**Background**

Machine shops that make housings, gearbox cases and fixtures need to check whole parts against their drawings without an operator at every point. They need a CNC coordinate measuring machine with a touch probe. It stands in an inspection room held at 18 to 22 °C, with some dust in the air. We build precision machines, with our own machining and sheet-metal work.

**Goals**

- Travel of 705 x 705 x 605 mm (across, deep, high), at 300 mm/s on each axis.
- Parts up to 800 kg, 850 mm wide and 700 mm high.
- Length errors of a few micrometres, verified to ISO 10360-2, with temperature compensation.
- The probe must not drop if power or air fails. An overrun at full speed must do no damage.
- Emergency stops on the machine and on the operator's hand unit.

**Constraints**

- 300 machines a year. This is a premium product: accuracy comes before cost, but cost still counts.
- Floor space of 1.7 x 1.9 m, height of 3.1 m, and 2,000 kg without the part.
- Supply: 230 V and 700 W; air at 0.5 MPa and up to 80 l/min through G1/4.
- Customers' clamps use M8 threads in the table.
- The motorised indexing probe head is given: about 0.75 kg, an 80 mm square flange, four M5 screws on a 64 mm square, and a plug in the middle. It carries probes up to 0.3 kg.
- The host computer connects by Ethernet.
- This volume doesn't pay for large steel moulds or press tools.

**Design reasoning**

## What has to stay still

The part weighs up to 800 kg and the errors are micrometres, so the part stands still and the probe moves. Four cases size the machine:

- the part on the table, 7,850 N
- a stop from 300 mm/s
- loss of air or power with the ram raised
- a missed limit switch at full speed

| Choice | Taken | Alternative | Why it loses |
|---|---|---|---|
| What moves | 131 kg bridge | Table with part | At 1 m/s² the part alone needs 800 N; the bridge needs 131 N |
| Beam support | Column and far leg | Column only | At 875 mm reach, 100 N bends the beam 7.3 µm; on a 1,041 mm span, 0.8 µm (I ≈ 44 x 10⁶ mm⁴) |
| Y guide | Rail in the table's own granite | Bolted steel rail | Steel grows about 6 µm/m·K more: 8.5 µm per kelvin over 1.42 m |
| Y drive | Two belt stages | Motor on the belt pulley | 0.32 N m / 15.9 mm = 20 N; stopping takes 295 mm |
| Ram weight | Air cylinder | Counterweight | Adds another 7 kg to move on Z and to carry on X |

## Granite on three points

The table is 1,225 x 1,420 x 260 mm, with a rail 150 wide and 140 high. Three M24 supports carry it, so an uneven floor can't twist it. Two more screws stand 1 mm below it against tipping.

Granite, part and bridge weigh 2,329 kg, or 22.8 kN. If two thirds stood on the single right-hand support, its 1,020 mm rail would see 15.2 kN x 1,020 / 4 = 3.9 kN m. That is about 86 MPa at the 25 mm hole in the 100 x 5 tube, and S235 yields at 235 MPa.

## A bridge pushed from one side

Air pads have no friction, so the leg doesn't drag and one drive beside the column is enough. The column's foot straddles the rail:

- two pads on top, 340 mm apart
- two on each flank, 370 mm apart
- two hold-downs beneath

The leg has one pad, on a ball.

The belt runs 0.66 m below the bridge's centre of mass and up to 0.33 m beside it. The 217 N limit therefore gives 143 N m of pitch and 72 N m of yaw. Springs press each flank pad with 457 N, which holds 457 x 0.37 = 169 N m. Weight and hold-downs keep the top pads down to an estimated 200 N m.

The front top pad can reach about 1.3 kN. On 120 x 74 mm that is 0.15 MPa, against a 0.4 MPa supply.

## Carriage and ram

The beam is a two-cell extrusion, 160 x 200 mm with 10 mm walls. Nine pads hold the carriage. Tower and ram hang in front with 38 N m, so the pads that take this moment, lower front and upper rear, are rigid. Springs load those opposite.

The ram is an 80 mm square tube with 5 mm walls, between ten pads at two levels. The cylinder's 286 mm² at 0.24 MPa lifts 69 N, or 7 kg. Its rod hangs on a wire rope, which passes little side force to the ram.

## One drive for three axes

Each drive has two 60:19 stages and a 20-tooth pulley, which moves the belt 100 mm a turn. At 3,000 rpm that gives 500 mm/s.

| Axis | Needed | Motor | Rated | Limit |
|---|---|---|---|---|
| Y | 131 N at 1 m/s² | 100 W | 179 N | 217 N |
| X | about 35 N at 1 m/s² (estimated 35 kg) | 60 W | 107 N | 130 N |
| Z | 69 N if the balance fails | 60 W | 107 N | 130 N |

Tilting 0.3 kg at the stylus tip, 128 mm from the tilt axis, takes 0.38 N m; the head gives 0.45.

The Z motor's 0.5 N m brake holds 0.5 x 9.97 / 0.0159 = 313 N at the ram. An eccentric bush tensions the output stage, motor slots the first stage, and two screws at the idler the long belt. A slim flexure joins belt to slide, so belt wander hardly reaches the slide.

## Pieces at 300 a year

| Pieces | Material | Process and what it asks |
|---|---|---|
| Table with rail | Granite | Bought lapped, in one piece |
| Stand | S235 tube and plate | Sawn, laser-cut, welded; vents in closed tubes |
| Column | A356 | Sand-cast; 1.5° draft, 9 mm walls |
| Foot, ram guide | 6061-T6 | Extruded, then milled and drilled |
| Beam, ram | 6063-T6 | Extruded, fly-cut, hard-anodised, lapped |
| Carriage plates | 6061-T6 | Milled in two set-ups on five axes, as edges are tapped too |
| 28 pads | 6061-T6 | Turned or milled, hard-anodised, lapped |
| Ball studs | 23MnB4 | Cold-headed, thread rolled: 8,400 a year |
| Ball seats | 420 stainless | Turned, hardened |
| Belt flexures | 7075-T6 | Milled |
| Y housing | DC01, 1.5 mm | Laser-cut, bent, coated |
| Beam hood, channel | 5052-H32, 1.5 mm | Laser-cut, bent, coated |
| Column, carriage, tower covers | ABS, 3 mm | Vacuum-formed; 3° draft, cheap tools |
| Hand unit's shell | ABS | Injection-moulded; at 276 x 140 x 56 mm an aluminium mould will do, not a large steel one |

Bought parts include motors, belts, scales with 0.1 µm resolution, read heads, the cylinder, buffers, electronics and bellows.

## Leads and air across moving joints

Two chains, 63 x 17 mm inside with 75 mm bends, carry leads and air to bridge and carriage. Each is anchored at mid-travel. Three junction boards gather the limit switches and thermistors into one trunk; every read head keeps its own screened cable. Both stop buttons and the air-pressure switch act on a two-channel safety relay.

## Building and reaching it

1. Weld the stand, slide in the controller and lower the granite.
2. Slide the column's foot on to the rail from its end, before the bulkheads close it. Stand the leg.
3. Lower the beam with its carriage, bolt it down, and fit the X and Y drives.
4. Add the tower, lower the ram, and fit hanger and Z drive.
5. Fit covers, bellows, head and probe; map the errors.

Holes in the column's sole and a hatch in the leg reach the lock nuts of the pads that carry the bridge. The controller draws out to the front after its plugs and two screws are off.

## Check against the brief

| Target | Verdict |
|---|---|
| Travel 705 x 705 x 605 mm | Met: X -320 to 385, Y -255 to 450, Z -255 to 350 mm. With the stylus down, the controller bars the lowest stretch, where it would meet the table; about 550 mm remain |
| 300 mm/s | Met: 500 mm/s at rated motor speed |
| 800 kg | About 86 MPa where the support's rail bends most; the tube's 5 mm wall round the support's boss is to be tested |
| 850 wide, 700 high | Fits: about 950 wide, 805 under the carriage. Missed for probing the top of a 700 mm part: fully raised, the stylus hangs 550 mm above the table, and with the stylus tilted level the head still hangs at about 650 mm, so it can't pass over such a part. Column and leg must grow by 700 - 550 = 150 mm plus clearance, to about 2.9 m in all. The stylus then stops at least 95 mm above the table, so low features need a longer probe extension; at 128 + 95 = 223 mm from the tilt axis, the head's 0.45 N m tilts only 0.2 kg. The bridge also gets heavier: its pitch, its stopping distance and its buffer have to be worked out again |
| A few micrometres, ISO 10360-2 | To be tested |
| Temperature compensation | A sensor beside each scale and two for the part. Their 0.1 K leaves 11.5 x 0.705 x 0.1 = 0.8 µm on steel; to be tested from 18 to 22 °C |
| Some dust | Bellows cover the Y rail and the hood's slot. The leg's track, the beam's lower front and underside and the ram lie open; whether the pads' outflow keeps them clean is to be tested |
| Probe doesn't drop | Met: 313 N holds 69 N |
| Overrun without damage | To be tested. Missed on Y if a limit switch fails: the drive then pushes on with up to 217 N against the buffer's 150 N. Each end of Y needs a second limit switch, which cuts the Y motor's power before the bridge meets the buffer; braking on into it would make (217 + 150) x 0.66 = 242 N m of pitch, against the top pads' 200 N m. The switch must also stand beyond the drive's own stop, which takes 27 mm of the 28 mm run-out: at 300 mm/s the last 1 mm leaves 3 ms to cut the power. How far the run-out must grow has to be worked out with the taller bridge's stopping distance |
| Emergency stops | Met: one on the housing, one on the hand unit |
| 1.7 x 1.9 m, 3.1 m high | Met: about 1.48 x 1.66 m, 2.73 m high, or 2.9 m with the taller column and leg |
| 2,000 kg | Met: under 1,800 kg; granite and bridge are 1,529, stand, housing and the rest under 270 |
| 230 V, 700 W | Met: drives at their limits and logic take (14 + 3) A x 24 V = 408 W, which leaves 292 W for supply losses |
| Air 80 l/min | About 28 x 2 = 56 l/min plus the cylinder's leakage; to be tested. The 0.5 MPa is regulated to 0.4 |
| M8, G1/4, head, Ethernet | Met: 16 M8 inserts, a G1/4 inlet, an 80 mm adapter with four M5 on 64 mm, an RJ45 socket |
| Cost | Not costed; to be done at 300 a year before release |

These weak spots are still open:

- The Y scale lies up to 935 mm from the probe across the machine, so 1 µrad of yaw costs 0.9 µm. Mapping removes only what repeats; the rest has to be measured.
- The Y drive stops the bridge in 27 mm of a 28 mm run-out. If it fails, the buffer takes 150 N x 40 mm = 6.0 J against 5.9 J. That holds for the low bridge only: the run-out must grow for the second limit switch, and both have to be worked out again with the taller bridge, and with the energy of rotor and pulleys, which neither sum counts.
- X has only 5 mm of run-out, so at full speed the carriage goes on into its 10 J absorber. It brings 35 x 0.3² / 2 = 1.6 J, and the drive at most 130 N x 8 mm = 1.0 J; a trial must show that its pads stay off the beam.
- In an emergency stop the front top pad's film thins to an estimated 4.5 µm. The taller bridge thins it further, so it has to be recalculated, then measured.

The model below still has the low bridge and a single limit switch at each end of Y. I won't release it until both are put right.

design.py (build123d, millimetres) builds the pieces and their assembly, and ends with product, the parts list, where each made piece names the folder of its shop programs. Its other words: bodies: what moves as one, the first standing still; joins: how the copies of a body hold; joints: a tree, each at 0 in the pose drawn; after: joints that move first; couples: gears, screws, belts and cables; followers: pushed along until they touch; cables: drawn only; order: each copy with the way it comes from, and how far; show: about six seconds of the product at work; slings: cloth or cord fast to two bodies; carries: the load of its use; yearly: how many are made in a year; spec: the ratings, loads, sizes and flows of such a product; drives: what moves each axis; tools: tool points with their payload. Part 1 of 6:

FILE: design.py
"""Moving-bridge CNC coordinate measuring machine, 705 x 705 x 605 mm of travel."""
import contextlib
import functools
import math

from build123d import *


X, Y, Z = Vector(1, 0, 0), Vector(0, 1, 0), Vector(0, 0, 1)
BOTH = (-1, 1)

Y_RANGE, X_RANGE, Z_RANGE = (-255, 450), (-320, 385), (-255, 350)
Y_RUN_OUT, RUN_OUT = 28, 5  # from a limit switch to its shock absorber: Y, and X and Z

# ---- Table and guide rail
TABLE_TOP, TABLE_T, TABLE_L = 700, 260, 1420
TABLE_LEFT, TABLE_RIGHT = -655, 570
INSERTS = [(x, y, TABLE_TOP) for x in (-320, -135, 50, 235) for y in (-480, -260, -40, 180)]  # all within the stylus's reach
INSERT_D, INSERT_L, INSERT_SUNK = 20, 50, 0.5  # M8 x 1.25 clamping thread; a bolt's 16 kN are 5 MPa in the resin
INSERT_GROOVES, INSERT_KNURL = [(low, low + 4, INSERT_D / 2 - 1.5) for low in (-44, -35, -26)], (-20, -4)  # they key it in the resin
RAIL_X, RAIL_W, RAIL_H, RAIL_LEAD_IN = -645, 150, 140, 2  # cut from the table's block

# ---- Datums of the links; a piece that occurs once is drawn about the datum of its link
BEAM_Y, BEAM_Z, CARRIAGE_X, FOOT_Y, RAM_Y, RAM_END = -150, 1560, -20, -65, -96, 1160
GUIDE = Vector(RAIL_X, 0, TABLE_TOP)  # middle of the rail, on the table
FOOT = GUIDE + (0, FOOT_Y, 0)
COLUMN = FOOT + (0, 0, 188)  # middle of the column's sole
BEAM = Vector(0, BEAM_Y, BEAM_Z)  # lower front edge of the beam
CARRIAGE = BEAM + (CARRIAGE_X, 0, 0)
RAM = Vector(CARRIAGE_X, BEAM_Y + RAM_Y, RAM_END)  # middle of the ram's lower end
LEG = Vector(531, BEAM_Y + 80, TABLE_TOP)  # middle of the leg, on the table

# ---- Stand
POST_SIDE, POST_WALL, POST_Z0, POST_Z1, CAP_T, FOOT_PLATE_T = 150, 5, 50, 408, 12, 20
STAND_X, STAND_Y = (-520, 465), 585
RAIL_SIDE, TIE_SIDE, TIE_WALL = 100, 50, 4
SIDE_RAIL_L = 2 * STAND_Y - POST_SIDE
CROSS_RAIL_L, STAND_MID = STAND_X[1] - STAND_X[0] - POST_SIDE, sum(STAND_X) / 2
SIDE_RAIL_X = (STAND_X[0] + 25, STAND_X[1] - 25)
LOW_RAIL_Z, TOP_RAIL_Z, CROSS_RAIL_Z, CROSS_RAIL_Y, TIE_Z = 100, 330, 358, 563.5, 75
TIE_Y = (-635, -290, 635)
BOSS_D, BOSS_H, BOSS_Y = 60, 25, (-400, 0, 400)
JACK_THREAD, JACK_L, JACK_HEAD_D, JACK_HEAD_H = 24, 60, 50, 16
SUPPORTS = [(SIDE_RAIL_X[0], BOSS_Y[0]), (SIDE_RAIL_X[0], BOSS_Y[2]), (SIDE_RAIL_X[1], BOSS_Y[1])]
ANTI_TIP = [(SIDE_RAIL_X[1], BOSS_Y[0]), (SIDE_RAIL_X[1], BOSS_Y[2])]  # set 1 mm under the granite
AIR_UNIT_SCREWS = [(x, RAIL_SIDE / 2, 0) for x in (-200, -40)]

# ---- Controller, a drawer in the front of the stand; the datum is the middle of its lower front edge
CASE = Vector(STAND_MID, -STAND_Y - POST_SIDE / 2, TIE_Z + TIE_SIDE / 2)
CASE_W, CASE_FRONT_H, SHEET = 824, 320, 1.5
CASE_D, CASE_H = 420, 191.5
CASE_SCREWS = [(x, 0, CROSS_RAIL_Z - CASE.Z) for x in (-380, 380)]
CROSS_RAIL_HOLES = AIR_UNIT_SCREWS + [(x, RAIL_SIDE / 2, 0) for x, _, _ in CASE_SCREWS]
LID_SCREWS = [(x, CASE_D - 14, CASE_H) for x in (-380, 0, 380)]
LID_POSTS = [(x, 170, SHEET) for x in (-385, 385)]
MODULES = {"Power supply": ((225, 124, 41), [(250, 110)]), "Logic supply": ((160, 50, 30), [(50, 192)]), "Servo amplifier": ((76, 130, 30), [(-300, 120), (-200, 120), (-100, 120)]),
           "Brake chopper": ((36, 100, 30), [(-30, 110)]), "Motion controller": ((200, 110, 40), [(-130, 280)]), "Head controller": ((110, 90, 36), [(60, 280)]),
           "Contactor": ((45, 80, 60), [(95, 110), (25, 110)]), "Safety relay": ((45, 100, 45), [(330, 260)]), "Relocation sensor": ((70, 45, 28), [(-330, 250)])}  # size, places
MODULE_SOCKETS = {"Power supply": ("contactor", "logic", "earth", "neutral", "live"), "Logic supply": ("motion", "head", "stop board", "fan", "mains"),
                  "Servo amplifier": ("supply", "brake", "command", "motor"), "Brake chopper": ("rail",),
                  "Motion controller": ("relocation", "x scale", "z scale", "y scale", "trunk", "joystick", "host", "y", "x", "z", "stop board", "head", "supply"), "Head controller": ("motion", "supply", "head"),
                  "Contactor": ("chopper", "y", "x", "z", "supply", "coil"), "Safety relay": ("stop board",), "Relocation sensor": ("motion",)}
SOCKET_PITCH, SOCKET_H = 12, 6
STOP_BOARD, STOP_BOARD_AT = (100, 70), (220, 280)
INLET_AT, FAN_AT, HARNESS_AT, FAN_PITCH = (340, 70), (180, 120), (-370, 110), 71.5  # x and z on the rear wall
PANEL_SOCKETS = {name: Vector(HARNESS_AT[0] + 40 * k, CASE_D, HARNESS_AT[1] + 20 * s)
                 for s, row in zip(BOTH, (("mains", "stop", "x", "z", "y", "pressure", "host"), ("head", "x scale", "z scale", "y scale", "signal", "joystick"))) for k, name in enumerate(row)}
# Each kind of lead has a size or a key of its own: coupling thread, insert, sockets
CONNECTORS = {"Mains": (23, "6 poles, 250 V 10 A", ["mains"]), **{f"{axis.upper()} motor": (23, f"4 poles of 20 A and 8 signal poles, key {k}", [axis]) for k, axis in enumerate("xyz", 1)},
              "Signal": (23, "19 signal poles", ["signal"]), "Head": (16, "14 poles", ["head"]), "Joystick": (16, "12 poles", ["joystick"]),
              "Scale": (12, "8 poles, screened", ["x scale", "z scale", "y scale"]), "Stop": (12, "4 poles, key B", ["stop"]), "Pressure": (12, "4 poles, key A", ["pressure"])}
BUSH = {23: 20, 16: 16, 12: 16, "host": 20}  # the thread behind each size of socket

# ---- Y housing, about GUIDE
HOUSE_LEFT, HOUSE_RIGHT, HOUSE_TOP, HOUSE_LOW = -225, 185, 185, -260
HOUSE_BEVEL, SLOPE_RUN = 50, 80
TROUGH_HALF, TROUGH_FRONT, TROUGH_REAR, LEDGE_Z, LEDGE_HALF = 143, -680, 760, 160, 119
BULKHEAD_T, BULKHEAD_LOW, BULKHEAD_TOP = 12, HOUSE_LOW + SHEET, 150
FRONT_POST, REAR_POST = 55, 150  # standoffs from the bulkheads to the end panels
HOUSE_FRONT, HOUSE_REAR = -(TABLE_L / 2 + BULKHEAD_T + FRONT_POST + SHEET), TABLE_L / 2 + BULKHEAD_T + REAR_POST + SHEET
BULKHEAD_BOLTS = [(x, z) for x in (25, 150) for z in (-200, -50)]
PANEL_POSTS = [(x, z) for x in (-195, 170) for z in (-225, 110)]
OUTER_SCREWS, INNER_SCREWS = (-200, -40, 90), (45, 130)  # heights
TRAY_EDGE, TRAY_RIM, TRAY_SCREWS = -12, 25, (-190, -90, 110)
TRAY_HALF, TRAY_RELIEF = TABLE_L / 2 - 2, 8  # where the rims end, and how far the floor is cut back there
GAP_X, GROMMET_D = -37, 25  # the cables come up beside the granite
TRUNKS = {"x": 7, "z": 7, "signal": 7.5, "head": 6, "x scale": 4.5, "z scale": 4.5, "y scale": 4.5, "air": 6}  # diameters, in their order in the Y chain
RISERS = {name: 175 + 16 * k for k, name in enumerate(("mains", "stop", "x", "z", "head", "x scale", "z scale", "y scale", "air", "signal", "y"))}
RISER_D = {**TRUNKS, "mains": 7, "stop": 4, "y": 7}
ENTRY_Y, ENTRY_W, ENTRY_T = (min(RISERS.values()) - 10, max(RISERS.values()) + 10), 28, 10  # the cut-out in the floor passes the plugs
ENTRY_SCREWS = [(GAP_X, y + 10 * s, HOUSE_LOW) for y, s in zip(ENTRY_Y, BOTH)]
STOP_BUTTON_X, STOP_BUTTON_UP, MAIN_SWITCH_X, MAIN_SWITCH_UP = 95, 38, -20, 34  # across, and up the slope
STOP_RING = (22.3, 60, 0.5)  # bore, outside and thickness of the yellow plate under the stop button
Y_BOARD_AT, Y_WAY_AT, Y_WAY_W = (15, 100), (169, 13), 22  # on the rear bulkhead

# ---- Air bearings. A rigid pad sets the path; the disc springs behind the one opposite load both.
FILM, PAD_H, PAD_GAP, PORT_Z, TEE_OUT = 0.01, 16, 20, 5.5, 9
PAD_SIZE = {"Column pad": (120, 74), "Long pad": (120, 56), "Wide pad": (80, 80), "Large pad": (60, 60), "Small pad": (36, 36)}
COLUMN_PAD_H = 18  # the two pads under the column bear the most: thicker, and with a broad land, they bend less about their ball
SEAT_D, SEAT_H, SEAT_BORE, CONE_H, BALL_R = 12.6, 6, 12.7, 3.5, 3
RIGID, HEAVY, STRONG, LIGHT_STACK = None, "Heavy disc springs", "Disc springs", "Light disc springs"
# DIN 2093 row, thickness, free height of a disc, fitted height of three in series: they press with 457, 283 and 122 N
DISCS = {HEAVY: ("A", 0.7, 1, 2.55), STRONG: ("B", 0.5, 0.85, 1.8), LIGHT_STACK: ("C", 0.35, 0.8, 1.8)}
LAND, GROOVE_DEPTH, GROOVE_ANGLE = {"Column pad": 18, "Long pad": 6, "Wide pad": 6, "Large pad": 6, "Small pad": 4}, 0.1, 120  # the groove spreads the air as far as the land
# A keeper screw, loose in the wall and locked in the pad, holds pad, seat and springs on the ball while the guide is out, and keeps the pad from turning.
KEEPER_OFF, KEEPER_HOLE, KEEPER_PLAY, KEEPER_THREAD = 13, 3.8, 0.5, 7
KEEPER_FAR = 16  # under column and leg only a socket reaches the lock nut, and the keeper's head stands clear of it
JEWEL_HOLE, JEWEL_L, JEWEL_SUNK, ORIFICE = 2, 1.5, 0.3, 0.25  # each passes about 2 l/min
STUD_D, STUD_L, STUD_SHOULDER = 10, 33, 0.8  # M10 x 1; lengths from the middle of the ball
PLATE_T, FOOT_T = 16, 20

# ---- Foot, about FOOT
FOOT_L, FOOT_IN, FOOT_LOW, SHELF_X, RIB_X = 470, RAIL_W / 2 + PAD_GAP, 12, -165, 52
STEP_X, STEP_Z = 170, (62, 75)  # the ledge on the table's side, which the belt pulls
FOOT_BOLTS = [(s * RIB_X, y) for s in BOTH for y in (-190, 0, 190)]
FOOT_DOWELS = [(-RIB_X, s * 95) for s in BOTH]
TRUNK_X, TRUNK_Y = -88, dict(zip(TRUNKS, (30, 42, 55, 67, 77, 85, 93, 120)))
TRUNK_SLOT = (-94.5, -77.5, 20, 128, 8)  # it passes the plugs
TOP_PAD_Y, SIDE_PAD_Y, SIDE_PAD_Z = 170, 185, 95
FLOOR_WAYS, READER_WAY, READER_WAY_D = [(26, TOP_PAD_Y - PAD_SIZE["Column pad"][0] / 2 - TEE_OUT), (RAIL_W / 2 + PORT_Z, 212)], (87, 60), 11
# The 131 kg bridge has its centre of mass 0.66 m above the belt and up to 0.33 m beside it: the peak thrust of 217 N makes 143 N m of pitch and 72 N m of yaw.
# Weight and two hold-down pads keep the top pads down to 200 N m, and the heavy stacks the side pads to 169 N m.
# kind, point on the guide, its normal, side of the air port, springs
Y_PADS = [*[("Column pad", (0, s * TOP_PAD_Y, RAIL_H), Z, -s * Y, RIGID) for s in BOTH],
          *[("Wide pad", (k * RAIL_W / 2, s * SIDE_PAD_Y, SIDE_PAD_Z), k * X, Z, HEAVY if k < 0 else RIGID) for k in BOTH for s in BOTH],
          *[("Large pad", (-43, s * TOP_PAD_Y, 0), -Z, -X, STRONG) for s in BOTH]]

# ---- Column, about COLUMN
COLUMN_H, COLUMN_RIGHT, COLUMN_REAR, COLUMN_RIM, COLUMN_R = BEAM_Z - COLUMN.Z, 135, 235, -70, 14
COLUMN_FRONT = [(-262, 0), (-262, 12), (-238, 32), (-168, 378), (-142, 403), (-95, COLUMN_H)]  # y, z
COLUMN_LEFT = [(-174, 0), (-108, 390), (-92, COLUMN_H)]  # x, z
COLUMN_WALL, COLUMN_FLANGE, COLUMN_RIB, COLUMN_RIBS, CAST_DRAFT = 9, 18, 12, (200, 520), 1.5
COVER_POSTS = {(y, z): length for z, length in zip(COLUMN_RIBS, (60, 20)) for y in (-80, 170)}
X_LANES = {"x scale": 152, "air": 161, "z": 172, "signal": 184, "z scale": 194, "head": 204}  # y of each trunk in the X chain
COLUMN_WAYS = {"x": (110, 115), **{name: (60, y) for name, y in X_LANES.items()}, "sensors": (20, 130), "leg": (25, 25)}
WAY_D, HEAD_SLOT = {"x": 24, "sensors": 18, "leg": 12}, (49, 71, 143, 213, 10)  # they pass the plugs
SERVICE_T, COLUMN_BOARD_AT, COLUMN_MANIFOLD_AT = 2, (-20, 270), (120, 248)  # y and z
SKIN, FORM_DRAFT, SEAM = 3, 3, 0.5  # vacuum-formed covers, and the gap at their rims

# ---- Leg, about LEG
LEG_W, LEG_D, LEG_R, LEG_WALL, SHOE_LOW = 68, 180, 20, 4, 6
SHOE_TOP = PAD_GAP + PLATE_T
LEG_PORTS = [(x, y) for x in (-22, 22) for y in (-50, 50)]
HATCH_Z, HATCH_PITCH, LEG_WAY = 90, 64, (22, 69)
LEG_PADS = [("Long pad", (0, 0, 0), Z, Y, RIGID)]

# ---- Beam, about BEAM
BEAM_LEFT, BEAM_RIGHT, BAND_H = -730, 570, 138
BEAM_D, BEAM_H, BEAM_WALL, BEAM_WEB, BEAM_PORT, LEAD_IN = 160, 200, 10, 6, 10, 1
BEAM_PORTS = [(y, z) for y in (BEAM_PORT, BEAM_D - BEAM_PORT) for z in (BEAM_PORT, BEAM_H - BEAM_PORT)]
COLUMN_BOLTS = [(x, y) for x in (-690, -545) for y in (32, 128)]
COLUMN_DOWELS = [(-660, 32), (-575, 128)]
HOOD_FRONT, HOOD_TOP, HOOD_LIP, HOOD_BLOCK = -22, 302, 272, -592
HOOD_REAR, HOOD_LOW, END_T = 325, 1, 8
WIRE_D, WIRE_AT, WIRE_THREAD = 3, (-11, 245), 12  # the X bellows hang on a taut wire; y and z
GUARD_Z, GUARD_POST_Z, GUARD_FRONT = (110, 298), 175, 134
GUARDS = {"Drive guard": (-728, -535, (-700, -580), 3, 8), "Idler guard": (568, 508, (555, 520), 4, 20)}  # free end, corner; places, thread and length of the posts
HOOD_SCREWS = [(40, HOOD_TOP, -Z), (260, HOOD_TOP, -Z), (HOOD_REAR, 40, -Y), (HOOD_REAR, 240, -Y)]  # y, z, way
CAP_RIM, CAP_POST = 566, 20
RIGHT_CAP_POSTS = [(y, z) for y in (30, 280) for z in (50, 250)]
LEFT_CAP_POSTS = [(y, BAND_H / 2) for y in (35, 125)]
RISER_X, RISER_Y, RISER_L, RISER_W = -623, 116, 100, 30

# ---- Carriage, about CARRIAGE
CAR_HALF, WING_X, WING_Z, WING_HALF = 100, 135, 35, 16
CAR_FRONT, CAR_REAR, CAR_LOW, CAR_TOP = -PAD_GAP - PLATE_T, BEAM_D + PAD_GAP + PLATE_T, -PAD_GAP - PLATE_T, BEAM_H + PAD_GAP + PLATE_T
DECK_Z = (CAR_LOW + PLATE_T / 2, CAR_TOP - PLATE_T / 2)
DECK_SCREW_X, DECK_DOWEL_X = 87, 52
# Tower and ram hang ahead of the beam with 38 N m: the lower front pads and the upper rear one carry that, and are rigid.
FACE_PADS = [(-115, WING_Z, X), (115, WING_Z, -X), (0, 168, X)]
X_FRONT_PADS = [("Large pad", (x, 0, z), -Y, port, RIGID if z == WING_Z else LIGHT_STACK) for x, z, port in FACE_PADS]
X_REAR_PADS = [("Large pad", (x, BEAM_D, z), Y, port, LIGHT_STACK if z == WING_Z else RIGID) for x, z, port in FACE_PADS]
X_TOP_PADS = [("Large pad", (s * 65, BEAM_D / 2, BEAM_H), Z, Y, RIGID) for s in BOTH]
X_LOW_PADS = [("Large pad", (0, BEAM_D / 2, 0), -Z, -X, STRONG)]
TOP_WAYS = {"front": (39, -PORT_Z), "rear": (39, BEAM_D + PORT_Z), "bottom": (-39, 172), "top": (92, 119)}
TOP_READER_WAY = (42, 25)
CAR_BOARD_AT, CAR_MANIFOLD_AT = (-55, 22), (0, 58)
PAN_Z, PAN_REAR, PAN_SCREWS = -55, 215, (20, 140)
FRAME_SCREWS = (150, 200)

# ---- Ram, its guide and the tower
RAM_SIDE, RAM_WALL, RAM_L, RAM_PORT = 80, 5, 965, 32
RAM_PORTS = [(x, y) for x in (-RAM_PORT, RAM_PORT) for y in (-RAM_PORT, RAM_PORT)]
GUIDE_IN = RAM_SIDE / 2 + PAD_GAP
GUIDE_OUT, Z_LEVELS = GUIDE_IN + PLATE_T, (-5, 208)
GUIDE_SCREWS = [(s * (GUIDE_IN + PLATE_T / 2), z) for s in BOTH for z in (0, 110, 205)]
GUIDE_DOWELS = [(s * (GUIDE_IN + PLATE_T / 2), 165) for s in BOTH]
# Three rigid pads in front and two on the left square the ram, and their studs are set from outside; the sprung ones behind are set to depth on the bench.
Z_FACE_PADS = [(-21, Z_LEVELS[0], Z), (21, Z_LEVELS[0], Z), (0, Z_LEVELS[1], -Z)]
Z_REAR_PADS = [("Small pad", (x, RAM_Y + RAM_SIDE / 2, z), Y, port, LIGHT_STACK) for x, z, port in Z_FACE_PADS]
Z_GUIDE_PADS = [*[("Small pad", (x, RAM_Y - RAM_SIDE / 2, z), -Y, port, RIGID) for x, z, port in Z_FACE_PADS],
                *[("Small pad", (s * RAM_SIDE / 2, RAM_Y, z), s * X, port, RIGID if s < 0 else LIGHT_STACK) for z, port in zip(Z_LEVELS, (Z, -Z)) for s in BOTH]]
BASE_T = 15
BASE_TOP = CAR_TOP + BASE_T
BASE_SCREWS = [(s * (GUIDE_IN + PLATE_T / 2), y) for s in BOTH for y in (-163, -120)]
MAST_IN, MAST_W, MAST_FRONT, MAST_REAR, MAST_TOP = 44, 25, -58, -28, 1166
MAST_X, MAST_Y = MAST_IN + MAST_W / 2, (MAST_FRONT + MAST_REAR) / 2
MAST_SCREWS_Y, BACK_SCREWS_Z, REGULATOR_Z = (MAST_Y - 7, MAST_Y + 7), (340, 720, 1140), (420, 460)
HANGER_Z, HANGER_NOSE = 1050, (-12, 6)  # underside of the counterbalance's hanger, and the sides of its nose
TUBE_BORE, TUBE_D, TUBE_L, NECK_D, GLAND_D, GLAND_H = 20, 24, 650, 26, 32, 18  # the bought cylinder: 0.24 MPa on 286 mm2 carry the ram
ROD_D, ROD_L, ROD_TOP, PISTON_L = 6, 680, 970, 20
ROPE_D, ROPE_STUDS, ROPE_SLEEVE = 1.5, (8, 30), 8  # its rod hangs on a wire rope, which passes 1 N a mm of offset to the ram
RAM_WAY, RAM_WAY_W = (-20, -26), 13  # a notch, into which the leads are laid
ADAPTER_H, HEAD_H, HEAD_BALL, KNUCKLE_W = 25, 77, 62, 24  # the head's flange is 80 square
WRIST_Z = -ADAPTER_H - HEAD_H - 30
NOSE_L, EXTENSION_L, PROBE_L, STYLUS_L = 35, 25, 38, 30  # M8 probe mount, M2 stylus thread

# ---- Covers of carriage and tower, about CARRIAGE
COVER_RIM, COVER_HALF, COVER_APEX, BOW_R, COVER_CORNER = -26, 113, -205, 225, 16
COVER_SEAM, TOWER_TOP, TOWER_RIM = 265, 1170, -80
CHEEK_HALF, CHEEK_LOW, CHEEK_TOP, CHEEK_FRONT, CHEEK_R = 188, 14, 232, -122, 80
SHELL_SCREW_Y, SHELL_SCREWS_Z, COVER_SCREWS_Y = -90, (320, 730, 1130), (-145, -70)
BACK_LOW = 275

# ---- Drives: motor, two belt stages of 60 : 19, and a pulley of 20 teeth at 5 mm pitch
PULLEYS = {"Small pulley": (19, 3, 15), "Large pulley": (60, 3, 15), "Drive pulley": (20, 5, 15)}  # teeth, pitch, belt width
TOOTH = {3: (0.38, 0.8, 1.2), 5: (0.57, 1.08, 2.1)}  # by pitch: land and back from the pitch line, tooth depth
STAGE_C, STAGE, MM_A_TURN = 57.4, 60 / 19, 100
DRIVE_T, DRIVE_HALF, DRIVE_WEB, DRIVE_BOLTS = 30, 32, 8, (29, 77)
# The layshaft's eccentric bush tensions the output stage, which pulls 120 N at peak thrust; then the motor is drawn back in its slots.
BUSH_D, BUSH_THROW, BUSH_FLANGE, BUSH_FLATS, BUSH_T, BUSH_SCREW, MOTOR_SLIDE = 28, 1, 35, 30, 2.5, (6, 16), 2.5
SHAFT_D, SHAFT_FLAT, HUB_D, HUB_L, SHIM_T = 8, 3.5, 20, 8, 1
JOURNAL_D, END_D, SET_SCREWS = 8.004, 7.99, (X, Y)  # k5 in the bearings, sliding in the pulleys
MOTOR_D, MOTOR_PCD, MOTOR_PILOT, MOTOR_L, BRAKE_PCD = 56, 40, 22, {100: 125, 60: 100}, 39
BELT_PLANE, BELT_BACK = 19, 17  # the long belt: from the drive plate, and its back from the pulley's axis
FLEXURE_T, FLEXURE_W, FLEXURE_REACH, CLAMP_L, CLAMP_PITCH, JAW_T = 8, 34, 42, 28, 25, 7
FORK_BASE, FORK_REACH, FORK_CHEEK, FORK_T, FORK_PITCH = 8, 31, (-21, -11), 28, 16
IDLER_W, SEAT_608, SEAT_688 = 20, 22.02, 15.99  # G7 and retaining compound for rings that stand still, tight for those that turn with the idler
Y_BELT, X_BELT_Y, Z_BELT_X = (152, STEP_Z[1] + FLEXURE_T + BELT_BACK), 150, 86
X_BELT_Z, Z_BELT_Y = CAR_TOP + FLEXURE_T + BELT_BACK, MAST_FRONT - DRIVE_HALF
X_OUTPUT, Z_OUTPUT = -570, 1010
BELT_C = {"y": 1425, "x": 1100, "z": 720}
PEAK = {"y": 217, "x": 130, "z": 130}  # N: the amplifiers' current limits. Each run of a long belt is tensioned to 0.6 of it, which puts at most 530 N on a 608 bearing
Y_FLEXURE, X_FLEXURE = (Y_BELT[0], -38, STEP_Z[1]), (18, X_BELT_Y, CAR_TOP)
Z_FLEXURE = (Z_BELT_X, Z_BELT_Y - RAM_Y - BELT_BACK - FLEXURE_T, RAM_L + PLATE_T / 2)

# ---- Scales, stops and small fittings
SCALE_W, SCALE_T, SCALE_L, READER = 12, 3, {"y": 860, "x": 755, "z": 655}, (36, 14, 16)
READER_PITCH, Y_SCALE_Z, X_SCALE_Y, Z_SCALE_Y, Z_READER_Z = 24, 30, 25, -69, 100
# At each end of its measuring range a slide trips a limit switch, and its drive brakes; only past the run-out does it meet a shock absorber.
# The bridge brings 5.9 J at 300 mm/s: its drive stops it in 27 mm, and if that fails the absorber takes 150 N over 40 mm, which is 96 N m of pitch and 94 N m of yaw.
STOP_AXIS, STOP_W, STOP_PAIR, STOP_WALL, STOP_HOLES = 28, 34, 8.5, (-29, -19), (-36, -46)
PLUNGERS = {"Shock absorber": (10, 8, 56, -STOP_PAIR, RUN_OUT), "Limit switch": (8, 9 + RUN_OUT, 39, STOP_PAIR, 0)}  # fine thread, stroke, length in all, side, how far it stands back
Y_BUFFER, Y_BUFFER_AT, Y_SWITCH_L, Y_SWITCH_GAP = (20, 40, 165), (-FOOT_IN - FOOT_T / 2, 110), 39, 1  # fine thread, stroke, length in all; x and z
Y_ENDS, Z_STOP_X = [FOOT_Y + end + s * FOOT_L / 2 for s, end in zip(BOTH, Y_RANGE)], -61
# point on the seat under the plungers' tips, the way they look, the seat's normal
Y_STOPS = [((FOOT_IN + FOOT_T + Y_SWITCH_GAP, end + STOP_PAIR, 0), -X, Z) for end in Y_ENDS]  # these switches sense the foot's wall as it passes
X_STOPS = [((CARRIAGE_X + end + s * CAR_HALF, BEAM_D / 2, BEAM_H), -s * X, Z) for s, end in zip(BOTH, X_RANGE)]
Z_STOPS = [((Z_STOP_X, MAST_FRONT, RAM_END - BEAM_Z + RAM_L + end + (s > 0) * PLATE_T), -s * Z, -Y) for s, end in zip(BOTH, Z_RANGE)]
JUNCTION, BOARD_T, BOARD_EDGE, BOARD_POST = (70, 50), 1.6, 4.5, 8
SOCKETS = {"trunk in": (-4, -17), "trunk out": (4, -7), "limit 1": (-21, 17), "limit 2": (-10, 17), "temperature": (0, 17), "port 1": (15, 17), "port 2": (15, 7)}
STOP_SOCKETS = {"supply": (-32, -27), "contactor 1": (-16, -27), "contactor 2": (2, -27), "brake": (18, -27), "relay": (22, 8), "motion": (22, -8), "pressure": (-28, 27), "stop 1": (-10, 27), "stop 2": (10, 27)}
BOX_BOARD, BOX_BOARD_AT, BOX_POST = (90, 60), (-30, -14), 10
BOX_SOCKETS = {"cable": (38, 8), "left stick": (-28, 24), "right stick": (26, 24), "stop": (4, 24), "keypad": (12, -24)}
MANIFOLD, MANIFOLD_PITCH, MANIFOLD_PORTS = (84, 20, 16), 74, (-30, -20, -10, 0, 10, 20, 30)

# ---- Cable chains: each is anchored at the middle of its travel
CHAIN_W, CHAIN_H, CHAIN_ROOM, CHAIN_R, CHAIN_RUNS, CHAIN_LINK, CHAIN_PITCH, CHAIN_BOSS = 74, 23, (63, 17), 75, 440, 30.5, 24, 7
Y_CHAIN_X, Y_CHAIN_END, X_CHAIN_Y, X_CHAIN_END = -124, -24, 264, -24  # lanes, and the moving ends on foot and carriage
Y_ANCHOR, X_ANCHOR = FOOT_Y + Y_CHAIN_END + sum(Y_RANGE) / 2, CARRIAGE_X + X_CHAIN_END + sum(X_RANGE) / 2
Y_TRAY, X_TRAY = HOUSE_LOW + SHEET + CHAIN_H / 2, SHEET + CHAIN_H / 2  # the middles of the lower runs
# the anchor, with x toward the bend and z up; the moving end's x there
CHAINS = {"Y chain": (Location(Plane(GUIDE + (Y_CHAIN_X, Y_ANCHOR, Y_TRAY), -Y, Z)), sum(Y_RANGE) / 2), "X chain": (Pos(BEAM + (X_ANCHOR, X_CHAIN_Y, X_TRAY)), -sum(X_RANGE) / 2)}
CHANNEL_Y, CHANNEL_LEFT, CHANNEL_RIM, CHANNEL_SCREWS = (218, 322), -545, 20, (-530, (240, 290))
TOWER_LANE, Z_ANCHOR = (-93.5, RAM_Y + RAM_WAY[1]), 620

# ---- On the table
BOX = Vector(-35, -620, TABLE_TOP)
BOX_W, BOX_D, BOX_H, BOX_HUMP, BOX_WALL, STICK_X, STICK_Y = 276, 140, 40, 56, 3, 102, 15
BOX_FEET, WEIGHT_T, WEIGHT_SCREWS = (100, 58), 8, [(-102, -30), (102, -30), (-102, 42), (102, 42)]  # a steel frame keeps the box still under a push at its sticks
SPHERE_D, SPHERE_POST_H, MASTER_D, MASTER_H = 20, 150, 56, 320
SPHERE_SEATS, MASTER_SEAT = (INSERTS[0], INSERTS[6]), INSERTS[15]
RING_AT, RING_D, RING_BORE, RING_H = (155, -70, TABLE_TOP), 80, 40, 18

PITCH = {2: 0.4, 3: 0.5, 4: 0.7, 5: 0.8, 6: 1, 8: 1.25, 10: 1.5, 12: 1, 16: 1.5, 20: 2.5, 24: 3}
CLEAR = {3: 3.4, 4: 4.5, 5: 5.5, 6: 6.6, 8: 9, 10: 11}
CLINCH_HOLE, DOWEL_D, DOWEL_L = {3: 4.2, 4: 5.4}, 8, 20
DOWEL_SLOT_W, DOWEL_SLIDE = 8.02, 1  # the second dowel of a pair stands in a slot, which takes up the scatter of their distance
UP = (Align.CENTER, Align.CENTER, Align.MIN)
CUT = Mode.SUBTRACT


# ======================================================================== features
def at(point, way=Z, side=None):
    """A place whose z looks along way and whose x looks along side."""
    return Location(Plane(origin=point, z_dir=way, x_dir=side))


def tan(degrees):
    return math.tan(math.radians(degrees))


def block(xs, ys, zs, mode=Mode.ADD):
    spans = [sorted(span) for span in (xs, ys, zs)]
    with Locations(tuple(sum(span) / 2 for span in spans)):
        Box(*(high - low for low, high in spans), mode=mode)


def rounds(points, way, d, length, mode=Mode.ADD):
    with Locations(*[at(p, way) for p in points]):
        Cylinder(d / 2, length, align=UP, mode=mode)


def holes(points, way, d, depth):
    rounds(points, way, d, depth, CUT)


def tapped(points, way, size, depth):
    """Blind threads, drilled three pitches deeper at the core size."""
    holes(points, way, size, depth)
    holes(points, way, round(size - PITCH[size], 1), depth + 3 * PITCH[size])


def turned(profile, place=Location(), mode=Mode.ADD):
    """A body of revolution about z; profile is a list of (radius, z)."""
    with BuildSketch(Plane(place * Location(Plane.XZ))) as half:
        Polygon(*profile, align=None)
    revolve(half.sketch, Axis(place.position, Plane(place).z_dir), mode=mode)


def groove(low, high, radius):
    turned([(radius, low), (radius + 5, low), (radius + 5, high), (radius, high)], mode=CUT)


def outline(corners):
    """A face through (x, y) or (x, y, corner radius)."""
    with BuildSketch(mode=Mode.PRIVATE) as face:
        Polygon(*[c[:2] for c in corners], align=None)
        for x, y, radius in (c for c in corners if len(c) > 2):
            fillet(face.vertices().sort_by_distance((x, y, 0))[0], radius)
    return face.face()


def prism(plane, corners, low, high, mode=Mode.ADD):
    """An outline on plane, extruded between two distances along the plane's normal."""
    extrude(plane.offset(low) * outline(corners), high - low, dir=plane.z_dir, mode=mode)


def window(x0, x1, y0, y1, radius):
    return [(x0, y0, radius), (x1, y0, radius), (x1, y1, radius), (x0, y1, radius)]


def mirrored(half):
    """The whole of an outline that is symmetric about x = 0."""
    return half + [(-c[0], *c[1:]) for c in half[::-1]]


def beside(line, distance):
    """The polyline that runs at a distance to the left of line."""
    points = [Vector(*p) for p in line]
    lefts = [Z.cross((b - a).normalized()) for a, b in zip(points, points[1:])]
    moved = [p + (u + v) * (distance / (1 + u.dot(v))) for p, u, v in zip(points, lefts[:1] + lefts, lefts + lefts[-1:])]
    return [(p.X, p.Y) for p in moved]


def folded(plane, line, low, high, t=SHEET):
    """Sheet that lies to the left of line, bent at its corners with an inside radius of one thickness."""
    points = [Vector(*p) for p in line]
    lefts = [(b - a).cross(c - b).Z > 0 for a, b, c in zip(points, points[1:], points[2:])]
    far = beside(line, t)
    near_side = [line[0], *[(*p, 2 * t if left else t) for p, left in zip(line[1:], lefts)], line[-1]]
    far_side = [far[0], *[(*p, t if left else 2 * t) for p, left in zip(far[1:], lefts)], far[-1]]
    prism(plane, near_side + far_side[::-1], low, high)


ALONG_X, ALONG_Y = Plane.YZ, Plane.XZ  # sketches in (y, z), rising along +x, and in (x, z), rising along -y


def keeper_at(kind):
    """On the pad's back: opposite its port, or, on the small pad, beside it."""
    off = KEEPER_FAR if kind in ("Column pad", "Long pad") else KEEPER_OFF
    return Vector(0, off) if kind == "Small pad" else Vector(-off, 0)


def stud_holes(pads, wall=PLATE_T):
    """M10 x 1 through the wall behind each pad, and the hole for its keeper."""
    for kind, point, normal, port, _ in pads:
        behind = at(Vector(point) + normal * PAD_GAP, normal, port)
        holes([behind.position], normal, STUD_D, wall)
        holes(placed(behind, [keeper_at(kind)]), normal, KEEPER_HOLE, wall)


def slot_of(centre, width, slide):
    """It lies along x, and lets a round of that width slide so far each way."""
    with BuildSketch(mode=Mode.PRIVATE) as slot:
        with Locations(tuple(centre)[:2]):
            SlotCenterToCenter(2 * slide, width)
    return slot.face()


def dowel_slot(points, way):
    """The mouth of the slot for the second dowel of a pair; it points at the first."""
    first, second = map(Vector, points)
    return Plane(second, first - second, way) * slot_of((0, 0), DOWEL_SLOT_W, DOWEL_SLIDE)


def dowel_seats(points, way, depth, slot_depth=None):
    """A reamed hole, and the slot."""
    holes(points[:1], way, DOWEL_D, depth)
    extrude(dowel_slot(points, way), slot_depth or depth, dir=way, mode=CUT)


def end_edges(section, plane):
    """The four sides of a guideway's end."""
    box = section.bounding_box()
    corners = [plane.from_local_coords(p) for p in ((box.min.X, box.min.Y), (box.max.X, box.min.Y), (box.max.X, box.max.Y), (box.min.X, box.max.Y))]
    return [Edge.make_line(a, b) for a, b in zip(corners, corners[1:] + corners[:1])]


def lead_in(edges, outward):
    """A chamfer on each of them, over which the pads go on."""
    for edge in edges:
        extrude(Plane(edge @ 0, outward, edge % 0) * outline([(LEAD_IN, 0), (0, LEAD_IN), (-LEAD_IN, 0), (0, -LEAD_IN)]), edge.length, dir=edge % 0, mode=CUT)


def pair(point, way, pitch):
    return [Vector(point) + way * (s * pitch / 2) for s in BOTH]


def corners_of(centre, u, v, size):
    """The four holes of a board whose sides run along u and v."""
    return [Vector(centre) + u * (i * (size[0] / 2 - BOARD_EDGE)) + v * (k * (size[1] / 2 - BOARD_EDGE)) for i in BOTH for k in BOTH]


def stop_holes(stops):
    return [Vector(point) + look * u for point, look, _ in stops for u in STOP_HOLES]


def chain_bend(name):
    """From a chain's anchor to the middle of its bend."""
    return (CHAIN_RUNS + CHAINS[name][1]) / 2


def chain_holes(moving):
    """The two threads of an end bracket; the fixed one lies on its sheet, the moving one hangs under it."""
    return pair((-CHAIN_LINK / 2, 0, CHAIN_H / 2 + CHAIN_BOSS if moving else -CHAIN_H / 2), Y, CHAIN_PITCH)


def chain_place(name, moving):
    place, end = CHAINS[name]
    return place * Pos(end, 0, 2 * CHAIN_R) if moving else place


def chain_seat(name, moving, datum):
    return [p - datum for p in placed(chain_place(name, moving), chain_holes(moving))]


def placed(place, points):
    return [(place * Pos(p)).position for p in points]


def circle_of(d, angles, x=0, z=0):
    return [(x + d / 2 * math.cos(math.radians(a)), d / 2 * math.sin(math.radians(a)), z) for a in angles]


# ======================================================================== stand
def square_tube(side, wall, length, plane):
    with BuildSketch(plane) as section:
        RectangleRounded(side, side, 2 * wall)
        RectangleRounded(side - 2 * wall, side - 2 * wall, wall, mode=CUT)
    extrude(section.sketch, length / 2, both=True)


def make_stand_post():
    with BuildPart() as post:
        square_tube(POST_SIDE, POST_WALL, POST_Z1 - POST_Z0, Plane.XY)
        holes([(0, POST_SIDE / 2, -60)], -Y, 6.5, POST_WALL)  # vent for welding
    return post.part


def post_plate(t):
    prism(Plane.XY, window(-POST_SIDE / 2 + 3, POST_SIDE / 2 - 3, -POST_SIDE / 2 + 3, POST_SIDE / 2 - 3, 8), 0, t)


def make_post_cap():
    with BuildPart() as cap:
        post_plate(CAP_T)
    return cap.part


def make_foot_plate():
    with BuildPart() as plate:
        post_plate(FOOT_PLATE_T)
        holes([(0, 0, 0)], Z, 20, FOOT_PLATE_T)  # M20 for the levelling foot
    return plate.part


def make_low_rail():
    with BuildPart() as rail:
        square_tube(RAIL_SIDE, POST_WALL, SIDE_RAIL_L, Plane.XZ)
        holes([(0, 0, -RAIL_SIDE / 2)], Z, 6.5, POST_WALL)  # vent
    return rail.part


def make_top_rail():
    with BuildPart() as rail:
        square_tube(RAIL_SIDE, POST_WALL, SIDE_RAIL_L, Plane.XZ)
        holes([(0, y, RAIL_SIDE / 2) for y in BOSS_Y], -Z, JACK_THREAD + 1, POST_WALL)  # the supports can be screwed down into the tube
    return rail.part


def make_cross_rail():
    with BuildPart() as rail:
        square_tube(RAIL_SIDE, POST_WALL, CROSS_RAIL_L, Plane.YZ)
        holes(CROSS_RAIL_HOLES, -Y, 5, POST_WALL)
    return rail.part


def make_tie():
    with BuildPart() as tie:
        square_tube(TIE_SIDE, TIE_WALL, CROSS_RAIL_L, Plane.YZ)
        holes([(0, 0, -TIE_SIDE / 2)], Z, 6.5, TIE_WALL)  # vent
    return tie.part


BOSS_PROFILE = [(JACK_THREAD / 2, 0), (BOSS_D / 2, 0), (BOSS_D / 2, BOSS_H - 1), (BOSS_D / 2 - 1, BOSS_H), (JACK_THREAD / 2, BOSS_H)]


def make_support_boss():
    with BuildPart() as boss:
        turned(BOSS_PROFILE)
    return boss.part


JACK_PROFILE = [(0, -JACK_L), (JACK_THREAD / 2 - 2, -JACK_L), (JACK_THREAD / 2, 2 - JACK_L), (JACK_THREAD / 2, -JACK_HEAD_H),
                (JACK_HEAD_D / 2, -JACK_HEAD_H), (JACK_HEAD_D / 2, -2), (JACK_HEAD_D / 2 - 2, 0), (0, 0)]


def make_support():
    with BuildPart() as jack:
        turned(JACK_PROFILE)
        holes([(-JACK_HEAD_D / 2, 0, -JACK_HEAD_H / 2)], X, 8.5, JACK_HEAD_D)  # for a tommy bar
    return jack.part


INSERT_PROFILE = [(0, -INSERT_L), (INSERT_D / 2 - 0.6, -INSERT_L), (INSERT_D / 2 - 0.1, 0.5 - INSERT_L), (INSERT_D / 2 - 0.1, -0.5), (INSERT_D / 2 - 0.6, 0), (0, 0)]


def make_table_insert():
    with BuildPart() as insert:
        turned(INSERT_PROFILE)
        for sizes in INSERT_GROOVES:
            groove(*sizes)
        tapped([(0, 0, 0)], -Z, 8, 15)
    return insert.part


# ======================================================================== controller
CASE_LINE = [(0, CASE_FRONT_H), (0, 0), (CASE_D, 0), (CASE_D, CASE_H), (CASE_D - 28, CASE_H)]
LID_LINE = [(CASE_W / 2 + 2, 4), (CASE_W / 2 + 2, CASE_H + SHEET), (-CASE_W / 2 - 2, CASE_H + SHEET), (-CASE_W / 2 - 2, 4)]
FAN_SCREWS = [(FAN_AT[0] + i * FAN_PITCH / 2, CASE_D, FAN_AT[1] + k * FAN_PITCH / 2) for i in BOTH for k in BOTH]
EARTH_STUD = (INLET_AT[0] + 40, CASE_D, INLET_AT[1])
STOP_BOARD_POSTS = corners_of((*STOP_BOARD_AT, SHEET), X, Y, STOP_BOARD)


def module_holes(size):
    return [(i * (size[0] / 2 - 10), k * (size[1] / 2 - 10), 0) for i, k in ((-1, -1), (1, 1))]


MODULE_SCREWS = [Vector(x, y, 0) + p for size, places in MODULES.values() for x, y in places for p in module_holes(size)]


def make_controller_chassis():
    with BuildPart() as chassis:
        folded(ALONG_X, CASE_LINE, -CASE_W / 2, CASE_W / 2)
        holes(CASE_SCREWS, Y, CLEAR[5], SHEET)
        holes(MODULE_SCREWS + [Vector(x, y, 0) for x, y, _ in LID_POSTS], Z, CLEAR[4], SHEET)
        holes(STOP_BOARD_POSTS, -Z, CLEAR[3], SHEET)
        holes(LID_SCREWS, -Z, CLINCH_HOLE[4], SHEET)
        holes(FAN_SCREWS + [EARTH_STUD], -Y, CLEAR[4], SHEET)
        for size, _, names in [*CONNECTORS.values(), ("host", "RJ45", ["host"])]:
            holes([PANEL_SOCKETS[name] for name in names], -Y, BUSH[size] + 0.3, SHEET)
        prism(ALONG_Y, window(INLET_AT[0] - 13.75, INLET_AT[0] + 13.75, INLET_AT[1] - 20, INLET_AT[1] + 20, 1), -CASE_D, SHEET - CASE_D, CUT)  # IEC C14 inlet
        for k in range(-3, 4):  # grille
            half = 34 - 1.5 * k * k
            prism(ALONG_Y, window(FAN_AT[0] - half, FAN_AT[0] + half, FAN_AT[1] + 9 * k - 3, FAN_AT[1] + 9 * k + 3, 2), -CASE_D, SHEET - CASE_D, CUT)
    return chassis.part


def make_controller_lid():
    with BuildPart() as lid:
        folded(ALONG_Y, LID_LINE, -CASE_D, -4)
        holes(LID_SCREWS + [(x, y, CASE_H) for x, y, _ in LID_POSTS], Z, CLEAR[4], SHEET)
        for k in range(8):  # air inlets
            prism(Plane.XY, window(-330 + 16 * k, -324 + 16 * k, 180, 280, 2), CASE_H, CASE_H + SHEET, CUT)
    return lid.part


def circuit_board(size):
    with BuildPart() as board:
        Box(*size, BOARD_T, align=UP)
        holes(corners_of((0, 0, 0), X, Y, size), Z, 3.2, BOARD_T)
    return board.part


def make_stop_board():
    return circuit_board(STOP_BOARD)


def make_joystick_board():
    return circuit_board(BOX_BOARD)


def make_junction_board():
    return circuit_board(JUNCTION)


# ======================================================================== Y housing
HOUSE_EAVE = HOUSE_TOP - HOUSE_BEVEL
LIP_Z = LEDGE_Z - SHEET
OUTER_LINE = [(-LEDGE_HALF, LEDGE_Z), (-TROUGH_HALF, LEDGE_Z), (-TROUGH_HALF, HOUSE_TOP), (HOUSE_LEFT + HOUSE_BEVEL, HOUSE_TOP), (HOUSE_LEFT, HOUSE_EAVE), (HOUSE_LEFT, HOUSE_LOW)]
TRAY_LINE = [(HOUSE_LEFT + SHEET, HOUSE_LOW + TRAY_RIM), (HOUSE_LEFT + SHEET, HOUSE_LOW), (TRAY_EDGE, HOUSE_LOW), (TRAY_EDGE, HOUSE_LOW + TRAY_RIM)]
INNER_LINE = [(HOUSE_RIGHT, HOUSE_LOW), (HOUSE_RIGHT, HOUSE_TOP), (TROUGH_HALF, HOUSE_TOP), (TROUGH_HALF, LEDGE_Z), (LEDGE_HALF, LEDGE_Z)]
FRONT_LINE = [(TROUGH_FRONT, LIP_Z), (TROUGH_FRONT, HOUSE_TOP), (HOUSE_FRONT + SLOPE_RUN, HOUSE_TOP), (HOUSE_FRONT, HOUSE_EAVE), (HOUSE_FRONT, HOUSE_LOW + 2)]
APRON_Z = (LIP_Z + BULKHEAD_TOP + SHEET) / 2  # the rear panel's apron keeps fingers under the bellows from the Y reduction
REAR_LINE = [(HOUSE_REAR, HOUSE_LOW + 2), (HOUSE_REAR, HOUSE_TOP), (TROUGH_REAR, HOUSE_TOP), (TROUGH_REAR, APRON_Z), (TABLE_L / 2, APRON_Z)]
SLOPE = Plane((0, HOUSE_FRONT, HOUSE_EAVE), X, (0, -HOUSE_BEVEL, SLOPE_RUN))
BEVEL = Plane((HOUSE_LEFT, 0, HOUSE_EAVE), -Y, (-1, 0, 1))
SLOPE_L, BEVEL_L = math.hypot(SLOPE_RUN, HOUSE_BEVEL), math.hypot(HOUSE_BEVEL, HOUSE_BEVEL)
BULKHEAD_Y = TABLE_L / 2 + BULKHEAD_T / 2
OUTER_POINTS = [(HOUSE_LEFT, s * BULKHEAD_Y, z) for s in BOTH for z in OUTER_SCREWS]
INNER_POINTS = [(HOUSE_RIGHT, s * BULKHEAD_Y, z) for s in BOTH for z in INNER_SCREWS]
TRAY_POINTS = [(x, s * BULKHEAD_Y, HOUSE_LOW) for s in BOTH for x in TRAY_SCREWS]
SENSOR_WAY = (HOUSE_RIGHT, 540, 22)


def make_outer_cover():
    with BuildPart() as cover:
        folded(ALONG_Y, OUTER_LINE, -HOUSE_REAR, -HOUSE_FRONT)
        for ends in ((HOUSE_FRONT, TROUGH_FRONT + 0.5), (TROUGH_REAR - 0.5, HOUSE_REAR)):  # the end panels take over the top
            block((HOUSE_LEFT + HOUSE_BEVEL + 4, 0), ends, (HOUSE_EAVE, HOUSE_TOP), CUT)
        mitre = -HOUSE_FRONT - SLOPE_RUN - 3
        prism(BEVEL, [(-HOUSE_FRONT, 3), (-HOUSE_FRONT, BEVEL_L + 6), (mitre, BEVEL_L + 6), (mitre, BEVEL_L - 3)], -8, 1, CUT)
        prism(ALONG_Y, [(HOUSE_LEFT, HOUSE_EAVE - 2), (HOUSE_LEFT + 4.8, HOUSE_EAVE - 2), (HOUSE_LEFT, HOUSE_EAVE + 2.8)], -HOUSE_REAR, 26 - HOUSE_REAR, CUT)  # the notch shortens this bend
        holes(OUTER_POINTS, X, CLEAR[5], SHEET)
    return cover.part


def make_cable_tray():
    """The housing's floor, on which the Y chain rolls: a channel from bulkhead to bulkhead, with flat ends. Its left rim backs the outer cover."""
    with BuildPart() as floor:
        folded(ALONG_Y, TRAY_LINE, -TRAY_HALF, TRAY_HALF)
        for s, end in zip(BOTH, (HOUSE_FRONT, HOUSE_REAR)):
            block((HOUSE_LEFT + TRAY_RELIEF, HOUSE_RIGHT - 2), (s * TRAY_HALF, end), (HOUSE_LOW, HOUSE_LOW + SHEET))
            relief = window(TRAY_EDGE - TRAY_RELIEF, 2 * HOUSE_RIGHT, s * TRAY_HALF, s * (TABLE_L / 2 + 1), 1.2)
            prism(Plane.XY, relief, HOUSE_LOW, HOUSE_LOW + SHEET, CUT)  # it frees the bend and clears the granite
        prism(Plane.XY, window(GAP_X - ENTRY_W / 2, GAP_X + ENTRY_W / 2, *ENTRY_Y, 3), HOUSE_LOW, HOUSE_LOW + SHEET, CUT)
        holes(ENTRY_SCREWS, Z, CLEAR[4], SHEET)
        holes(TRAY_POINTS, Z, CLEAR[5], SHEET)
        holes(chain_seat("Y chain", False, GUIDE), -Z, CLEAR[4], SHEET)
    return floor.part


def make_inner_cover():
    with BuildPart() as cover:
        folded(ALONG_Y, INNER_LINE, -HOUSE_REAR, -HOUSE_FRONT)
        eave = HOUSE_TOP - 2 * SHEET - 1
        prism(ALONG_X, [(HOUSE_FRONT, HOUSE_EAVE - 2), (HOUSE_FRONT + SLOPE_RUN - 3, eave), (TROUGH_FRONT + 3, eave), (TROUGH_FRONT + 3, HOUSE_TOP), (HOUSE_FRONT, HOUSE_TOP)], 0, HOUSE_RIGHT, CUT)
        prism(ALONG_X, [(HOUSE_REAR, eave), (HOUSE_REAR, HOUSE_TOP), (TROUGH_REAR - 3, HOUSE_TOP), (TROUGH_REAR - 3, eave)], 0, HOUSE_RIGHT, CUT)
        for ends in ((HOUSE_FRONT, TROUGH_FRONT + 3), (TROUGH_REAR - 3, HOUSE_REAR)):
            block((0, TROUGH_HALF + 10), ends, (HOUSE_EAVE, HOUSE_TOP), CUT)
        block((0, HOUSE_RIGHT), (-TABLE_L / 2 - 1, TABLE_L / 2 + 1), (HOUSE_LOW, 2), CUT)  # it sits astride the granite
        holes(INNER_POINTS, -X, CLEAR[5], SHEET)
        holes([SENSOR_WAY], -X, GROMMET_D, SHEET)
    return cover.part

def make_front_panel():
    with BuildPart() as panel:
        left, top_left = HOUSE_LEFT + 3, HOUSE_LEFT + HOUSE_BEVEL + 4.5
        folded(ALONG_X, FRONT_LINE, left, HOUSE_RIGHT - 2)
        prism(SLOPE, [(left, 2), (top_left, SLOPE_L - 2), (top_left, SLOPE_L + 40), (left, SLOPE_L + 40)], -45, 1, CUT)
        holes([SLOPE.from_local_coords(p) for p in ((STOP_BUTTON_X, STOP_BUTTON_UP, 0), (MAIN_SWITCH_X, MAIN_SWITCH_UP, 0))], -SLOPE.z_dir, 22.3, SHEET)
        holes([(x, HOUSE_FRONT, z) for x, z in PANEL_POSTS], Y, CLEAR[5], SHEET)
    return panel.part


def make_rear_panel():
    with BuildPart() as panel:
        left, top_left = HOUSE_LEFT + 2, HOUSE_LEFT + HOUSE_BEVEL + 4.5
        folded(ALONG_X, REAR_LINE, left, HOUSE_RIGHT - 2)
        prism(ALONG_Y, [(left, HOUSE_EAVE - 2), (top_left, HOUSE_TOP - 4), (top_left, HOUSE_TOP), (left, HOUSE_TOP)], -HOUSE_REAR, -TROUGH_REAR, CUT)
        block((left, top_left), (TABLE_L / 2, TROUGH_REAR + 10), (HOUSE_EAVE, HOUSE_TOP), CUT)
        holes([(x, HOUSE_REAR, z) for x, z in PANEL_POSTS], -Y, CLEAR[5], SHEET)
        for k in range(6):  # the motor's heat leaves here
            prism(ALONG_Y, window(-130, 10, -150 + 14 * k, -144 + 14 * k, 2), -HOUSE_REAR, SHEET - HOUSE_REAR, CUT)
    return panel.part


def bulkhead():
    """The plate on each end of the granite; it is centred on y = 0."""
    left, right, face = HOUSE_LEFT + SHEET, HOUSE_RIGHT - SHEET, -BULKHEAD_T / 2
    prism(ALONG_Y, [(left, BULKHEAD_LOW, 5), (right, BULKHEAD_LOW, 5), (right, BULKHEAD_TOP, 5), (left + 22, BULKHEAD_TOP), (left, BULKHEAD_TOP - 22)], face, -face)
    prism(ALONG_Y, window(-190, -85, -40, 70, 15), face, -face, CUT)
    holes([(Y_BUFFER_AT[0], face, Y_BUFFER_AT[1])], Y, Y_BUFFER[0], BULKHEAD_T)  # M20 x 1.5
    prism(ALONG_Y, window(-105, -20, -225, -150, 15), face, -face, CUT)
    holes([(x, face, z) for x, z in BULKHEAD_BOLTS], Y, CLEAR[8], BULKHEAD_T)
    holes([(x, face, z) for x, z in PANEL_POSTS], Y, 5, BULKHEAD_T)
    tapped([(left, 0, z) for z in OUTER_SCREWS], X, 5, 12)
    tapped([(x, 0, BULKHEAD_LOW) for x in TRAY_SCREWS], Z, 5, 12)
    tapped([(right, 0, z) for z in INNER_SCREWS], -X, 5, 12)


def make_front_bulkhead():
    with BuildPart() as plate:
        bulkhead()
        prism(ALONG_Y, window(MAIN_SWITCH_X - 26, STOP_BUTTON_X + 24, 70, BULKHEAD_TOP + 20, 10), -BULKHEAD_T, BULKHEAD_T, CUT)  # behind the main switch and the stop button
        holes(pair((Y_BELT[0], -BULKHEAD_T / 2, Y_BELT[1]), Z, FORK_PITCH), Y, CLEAR[5], BULKHEAD_T)
    return plate.part


Y_DRIVE_X = Y_BELT[0] - BELT_PLANE - DRIVE_T / 2


def make_rear_bulkhead():
    with BuildPart() as plate:
        bulkhead()
        face = -BULKHEAD_T / 2
        prism(ALONG_Y, window(Y_BELT[0] - 12, Y_BELT[0] + 12, Y_BELT[1] - 24, Y_BELT[1] + 24, 6), face, -face, CUT)  # the belt passes
        holes([(Y_DRIVE_X, face, Y_BELT[1] - u) for u in DRIVE_BOLTS], Y, 6, BULKHEAD_T)
        holes(corners_of((Y_BOARD_AT[0], face, Y_BOARD_AT[1]), X, Z, JUNCTION), Y, 3, BULKHEAD_T)
        x, z = Y_WAY_AT
        prism(ALONG_Y, window(x - Y_WAY_W / 2, HOUSE_RIGHT + Y_WAY_W, z - Y_WAY_W / 2, z + Y_WAY_W / 2, 8), face, -face, CUT)  # the sensors' leads are laid into this notch
    return plate.part


# ======================================================================== air bearings
def pad_height(kind):
    return COLUMN_PAD_H if kind == "Column pad" else PAD_H


def orifice_x(kind):
    """In the middle, or as near to it as the passage can be drilled."""
    return max(0, PAD_SIZE[kind][0] / 2 - 53.5)


def groove_lines(kind):
    """A loop inside the land, and a line that feeds it from the orifice."""
    length, width = (side / 2 - LAND[kind] for side in PAD_SIZE[kind])
    loop = Wire.make_circle(width) if length == width else outline(window(-length, length, -width, width, LAND[kind])).outer_wire()
    return [loop, Wire([Edge.make_line((orifice_x(kind), -width, 0), (orifice_x(kind), width, 0))])]


def pad_features(kind):
    """Seat pocket, the keeper's thread, M5 feed port, passage, the hole for the orifice, and V-grooves."""
    rim, back, half = PAD_SIZE[kind][0] / 2, pad_height(kind), 2 * GROOVE_DEPTH * tan(GROOVE_ANGLE / 2)
    holes([(0, 0, back)], -Z, SEAT_BORE, SEAT_H)
    tapped([keeper_at(kind) + Z * back], -Z, 3, KEEPER_THREAD + back - PAD_H)
    tapped([(rim, 0, PORT_Z)], -X, 5, 6)
    passage = rim - orifice_x(kind) + 1.5
    turned([(0, 0), (2.1, 0), (2.1, passage), (0, passage + 1.25)], at((rim, 0, PORT_Z), -X), CUT)
    holes([(orifice_x(kind), 0, 0)], Z, JEWEL_HOLE, PORT_Z - 1.5)
    for line in groove_lines(kind):
        vee = Plane(line @ 0, Z, line % 0) * outline([(GROOVE_DEPTH, 0), (-GROOVE_DEPTH, half), (-GROOVE_DEPTH, -half)])
        sweep(vee, line, mode=CUT)


def pad_profile(kind):
    r = PAD_SIZE[kind][0] / 2
    return [(0, 0), (r - 0.5, 0), (r, 0.5), (r, PAD_H - 2), (r - 2, PAD_H), (0, PAD_H)]


def round_pad(kind):
    with BuildPart() as pad:
        turned(pad_profile(kind))
        pad_features(kind)
    return pad.part


def make_wide_pad():
    return round_pad("Wide pad")


def make_large_pad():
    return round_pad("Large pad")


def make_small_pad():
    return round_pad("Small pad")


def oblong_pad(kind):
    length, width = PAD_SIZE[kind]
    with BuildPart() as pad:
        prism(Plane.XY, window(-length / 2, length / 2, -width / 2, width / 2, 12), 0, pad_height(kind))
        pad_features(kind)
    return pad.part


def make_long_pad():
    return oblong_pad("Long pad")


def make_column_pad():
    return oblong_pad("Column pad")


SEAT_PROFILE = [(0, 0), (SEAT_D / 2 - 0.4, 0), (SEAT_D / 2, 0.4), (SEAT_D / 2, SEAT_H), (CONE_H, SEAT_H), (0, SEAT_H - CONE_H)]


def make_ball_seat():
    with BuildPart() as seat:
        turned(SEAT_PROFILE)
    return seat.part


STUD_SOCKET, STUD_SOCKET_L = 5, 5


def make_ball_stud():
    with BuildPart() as stud:
        turned([(0, 0), (BALL_R, 0), (STUD_D / 2, STUD_SHOULDER), (STUD_D / 2, STUD_L - 0.6), (STUD_D / 2 - 0.6, STUD_L), (0, STUD_L)])
        Sphere(BALL_R)
        with BuildSketch(Plane.XY.offset(STUD_L)):
            RegularPolygon(STUD_SOCKET / 2, 6, major_radius=False)
        extrude(amount=-STUD_SOCKET_L, mode=CUT)
    return stud.part
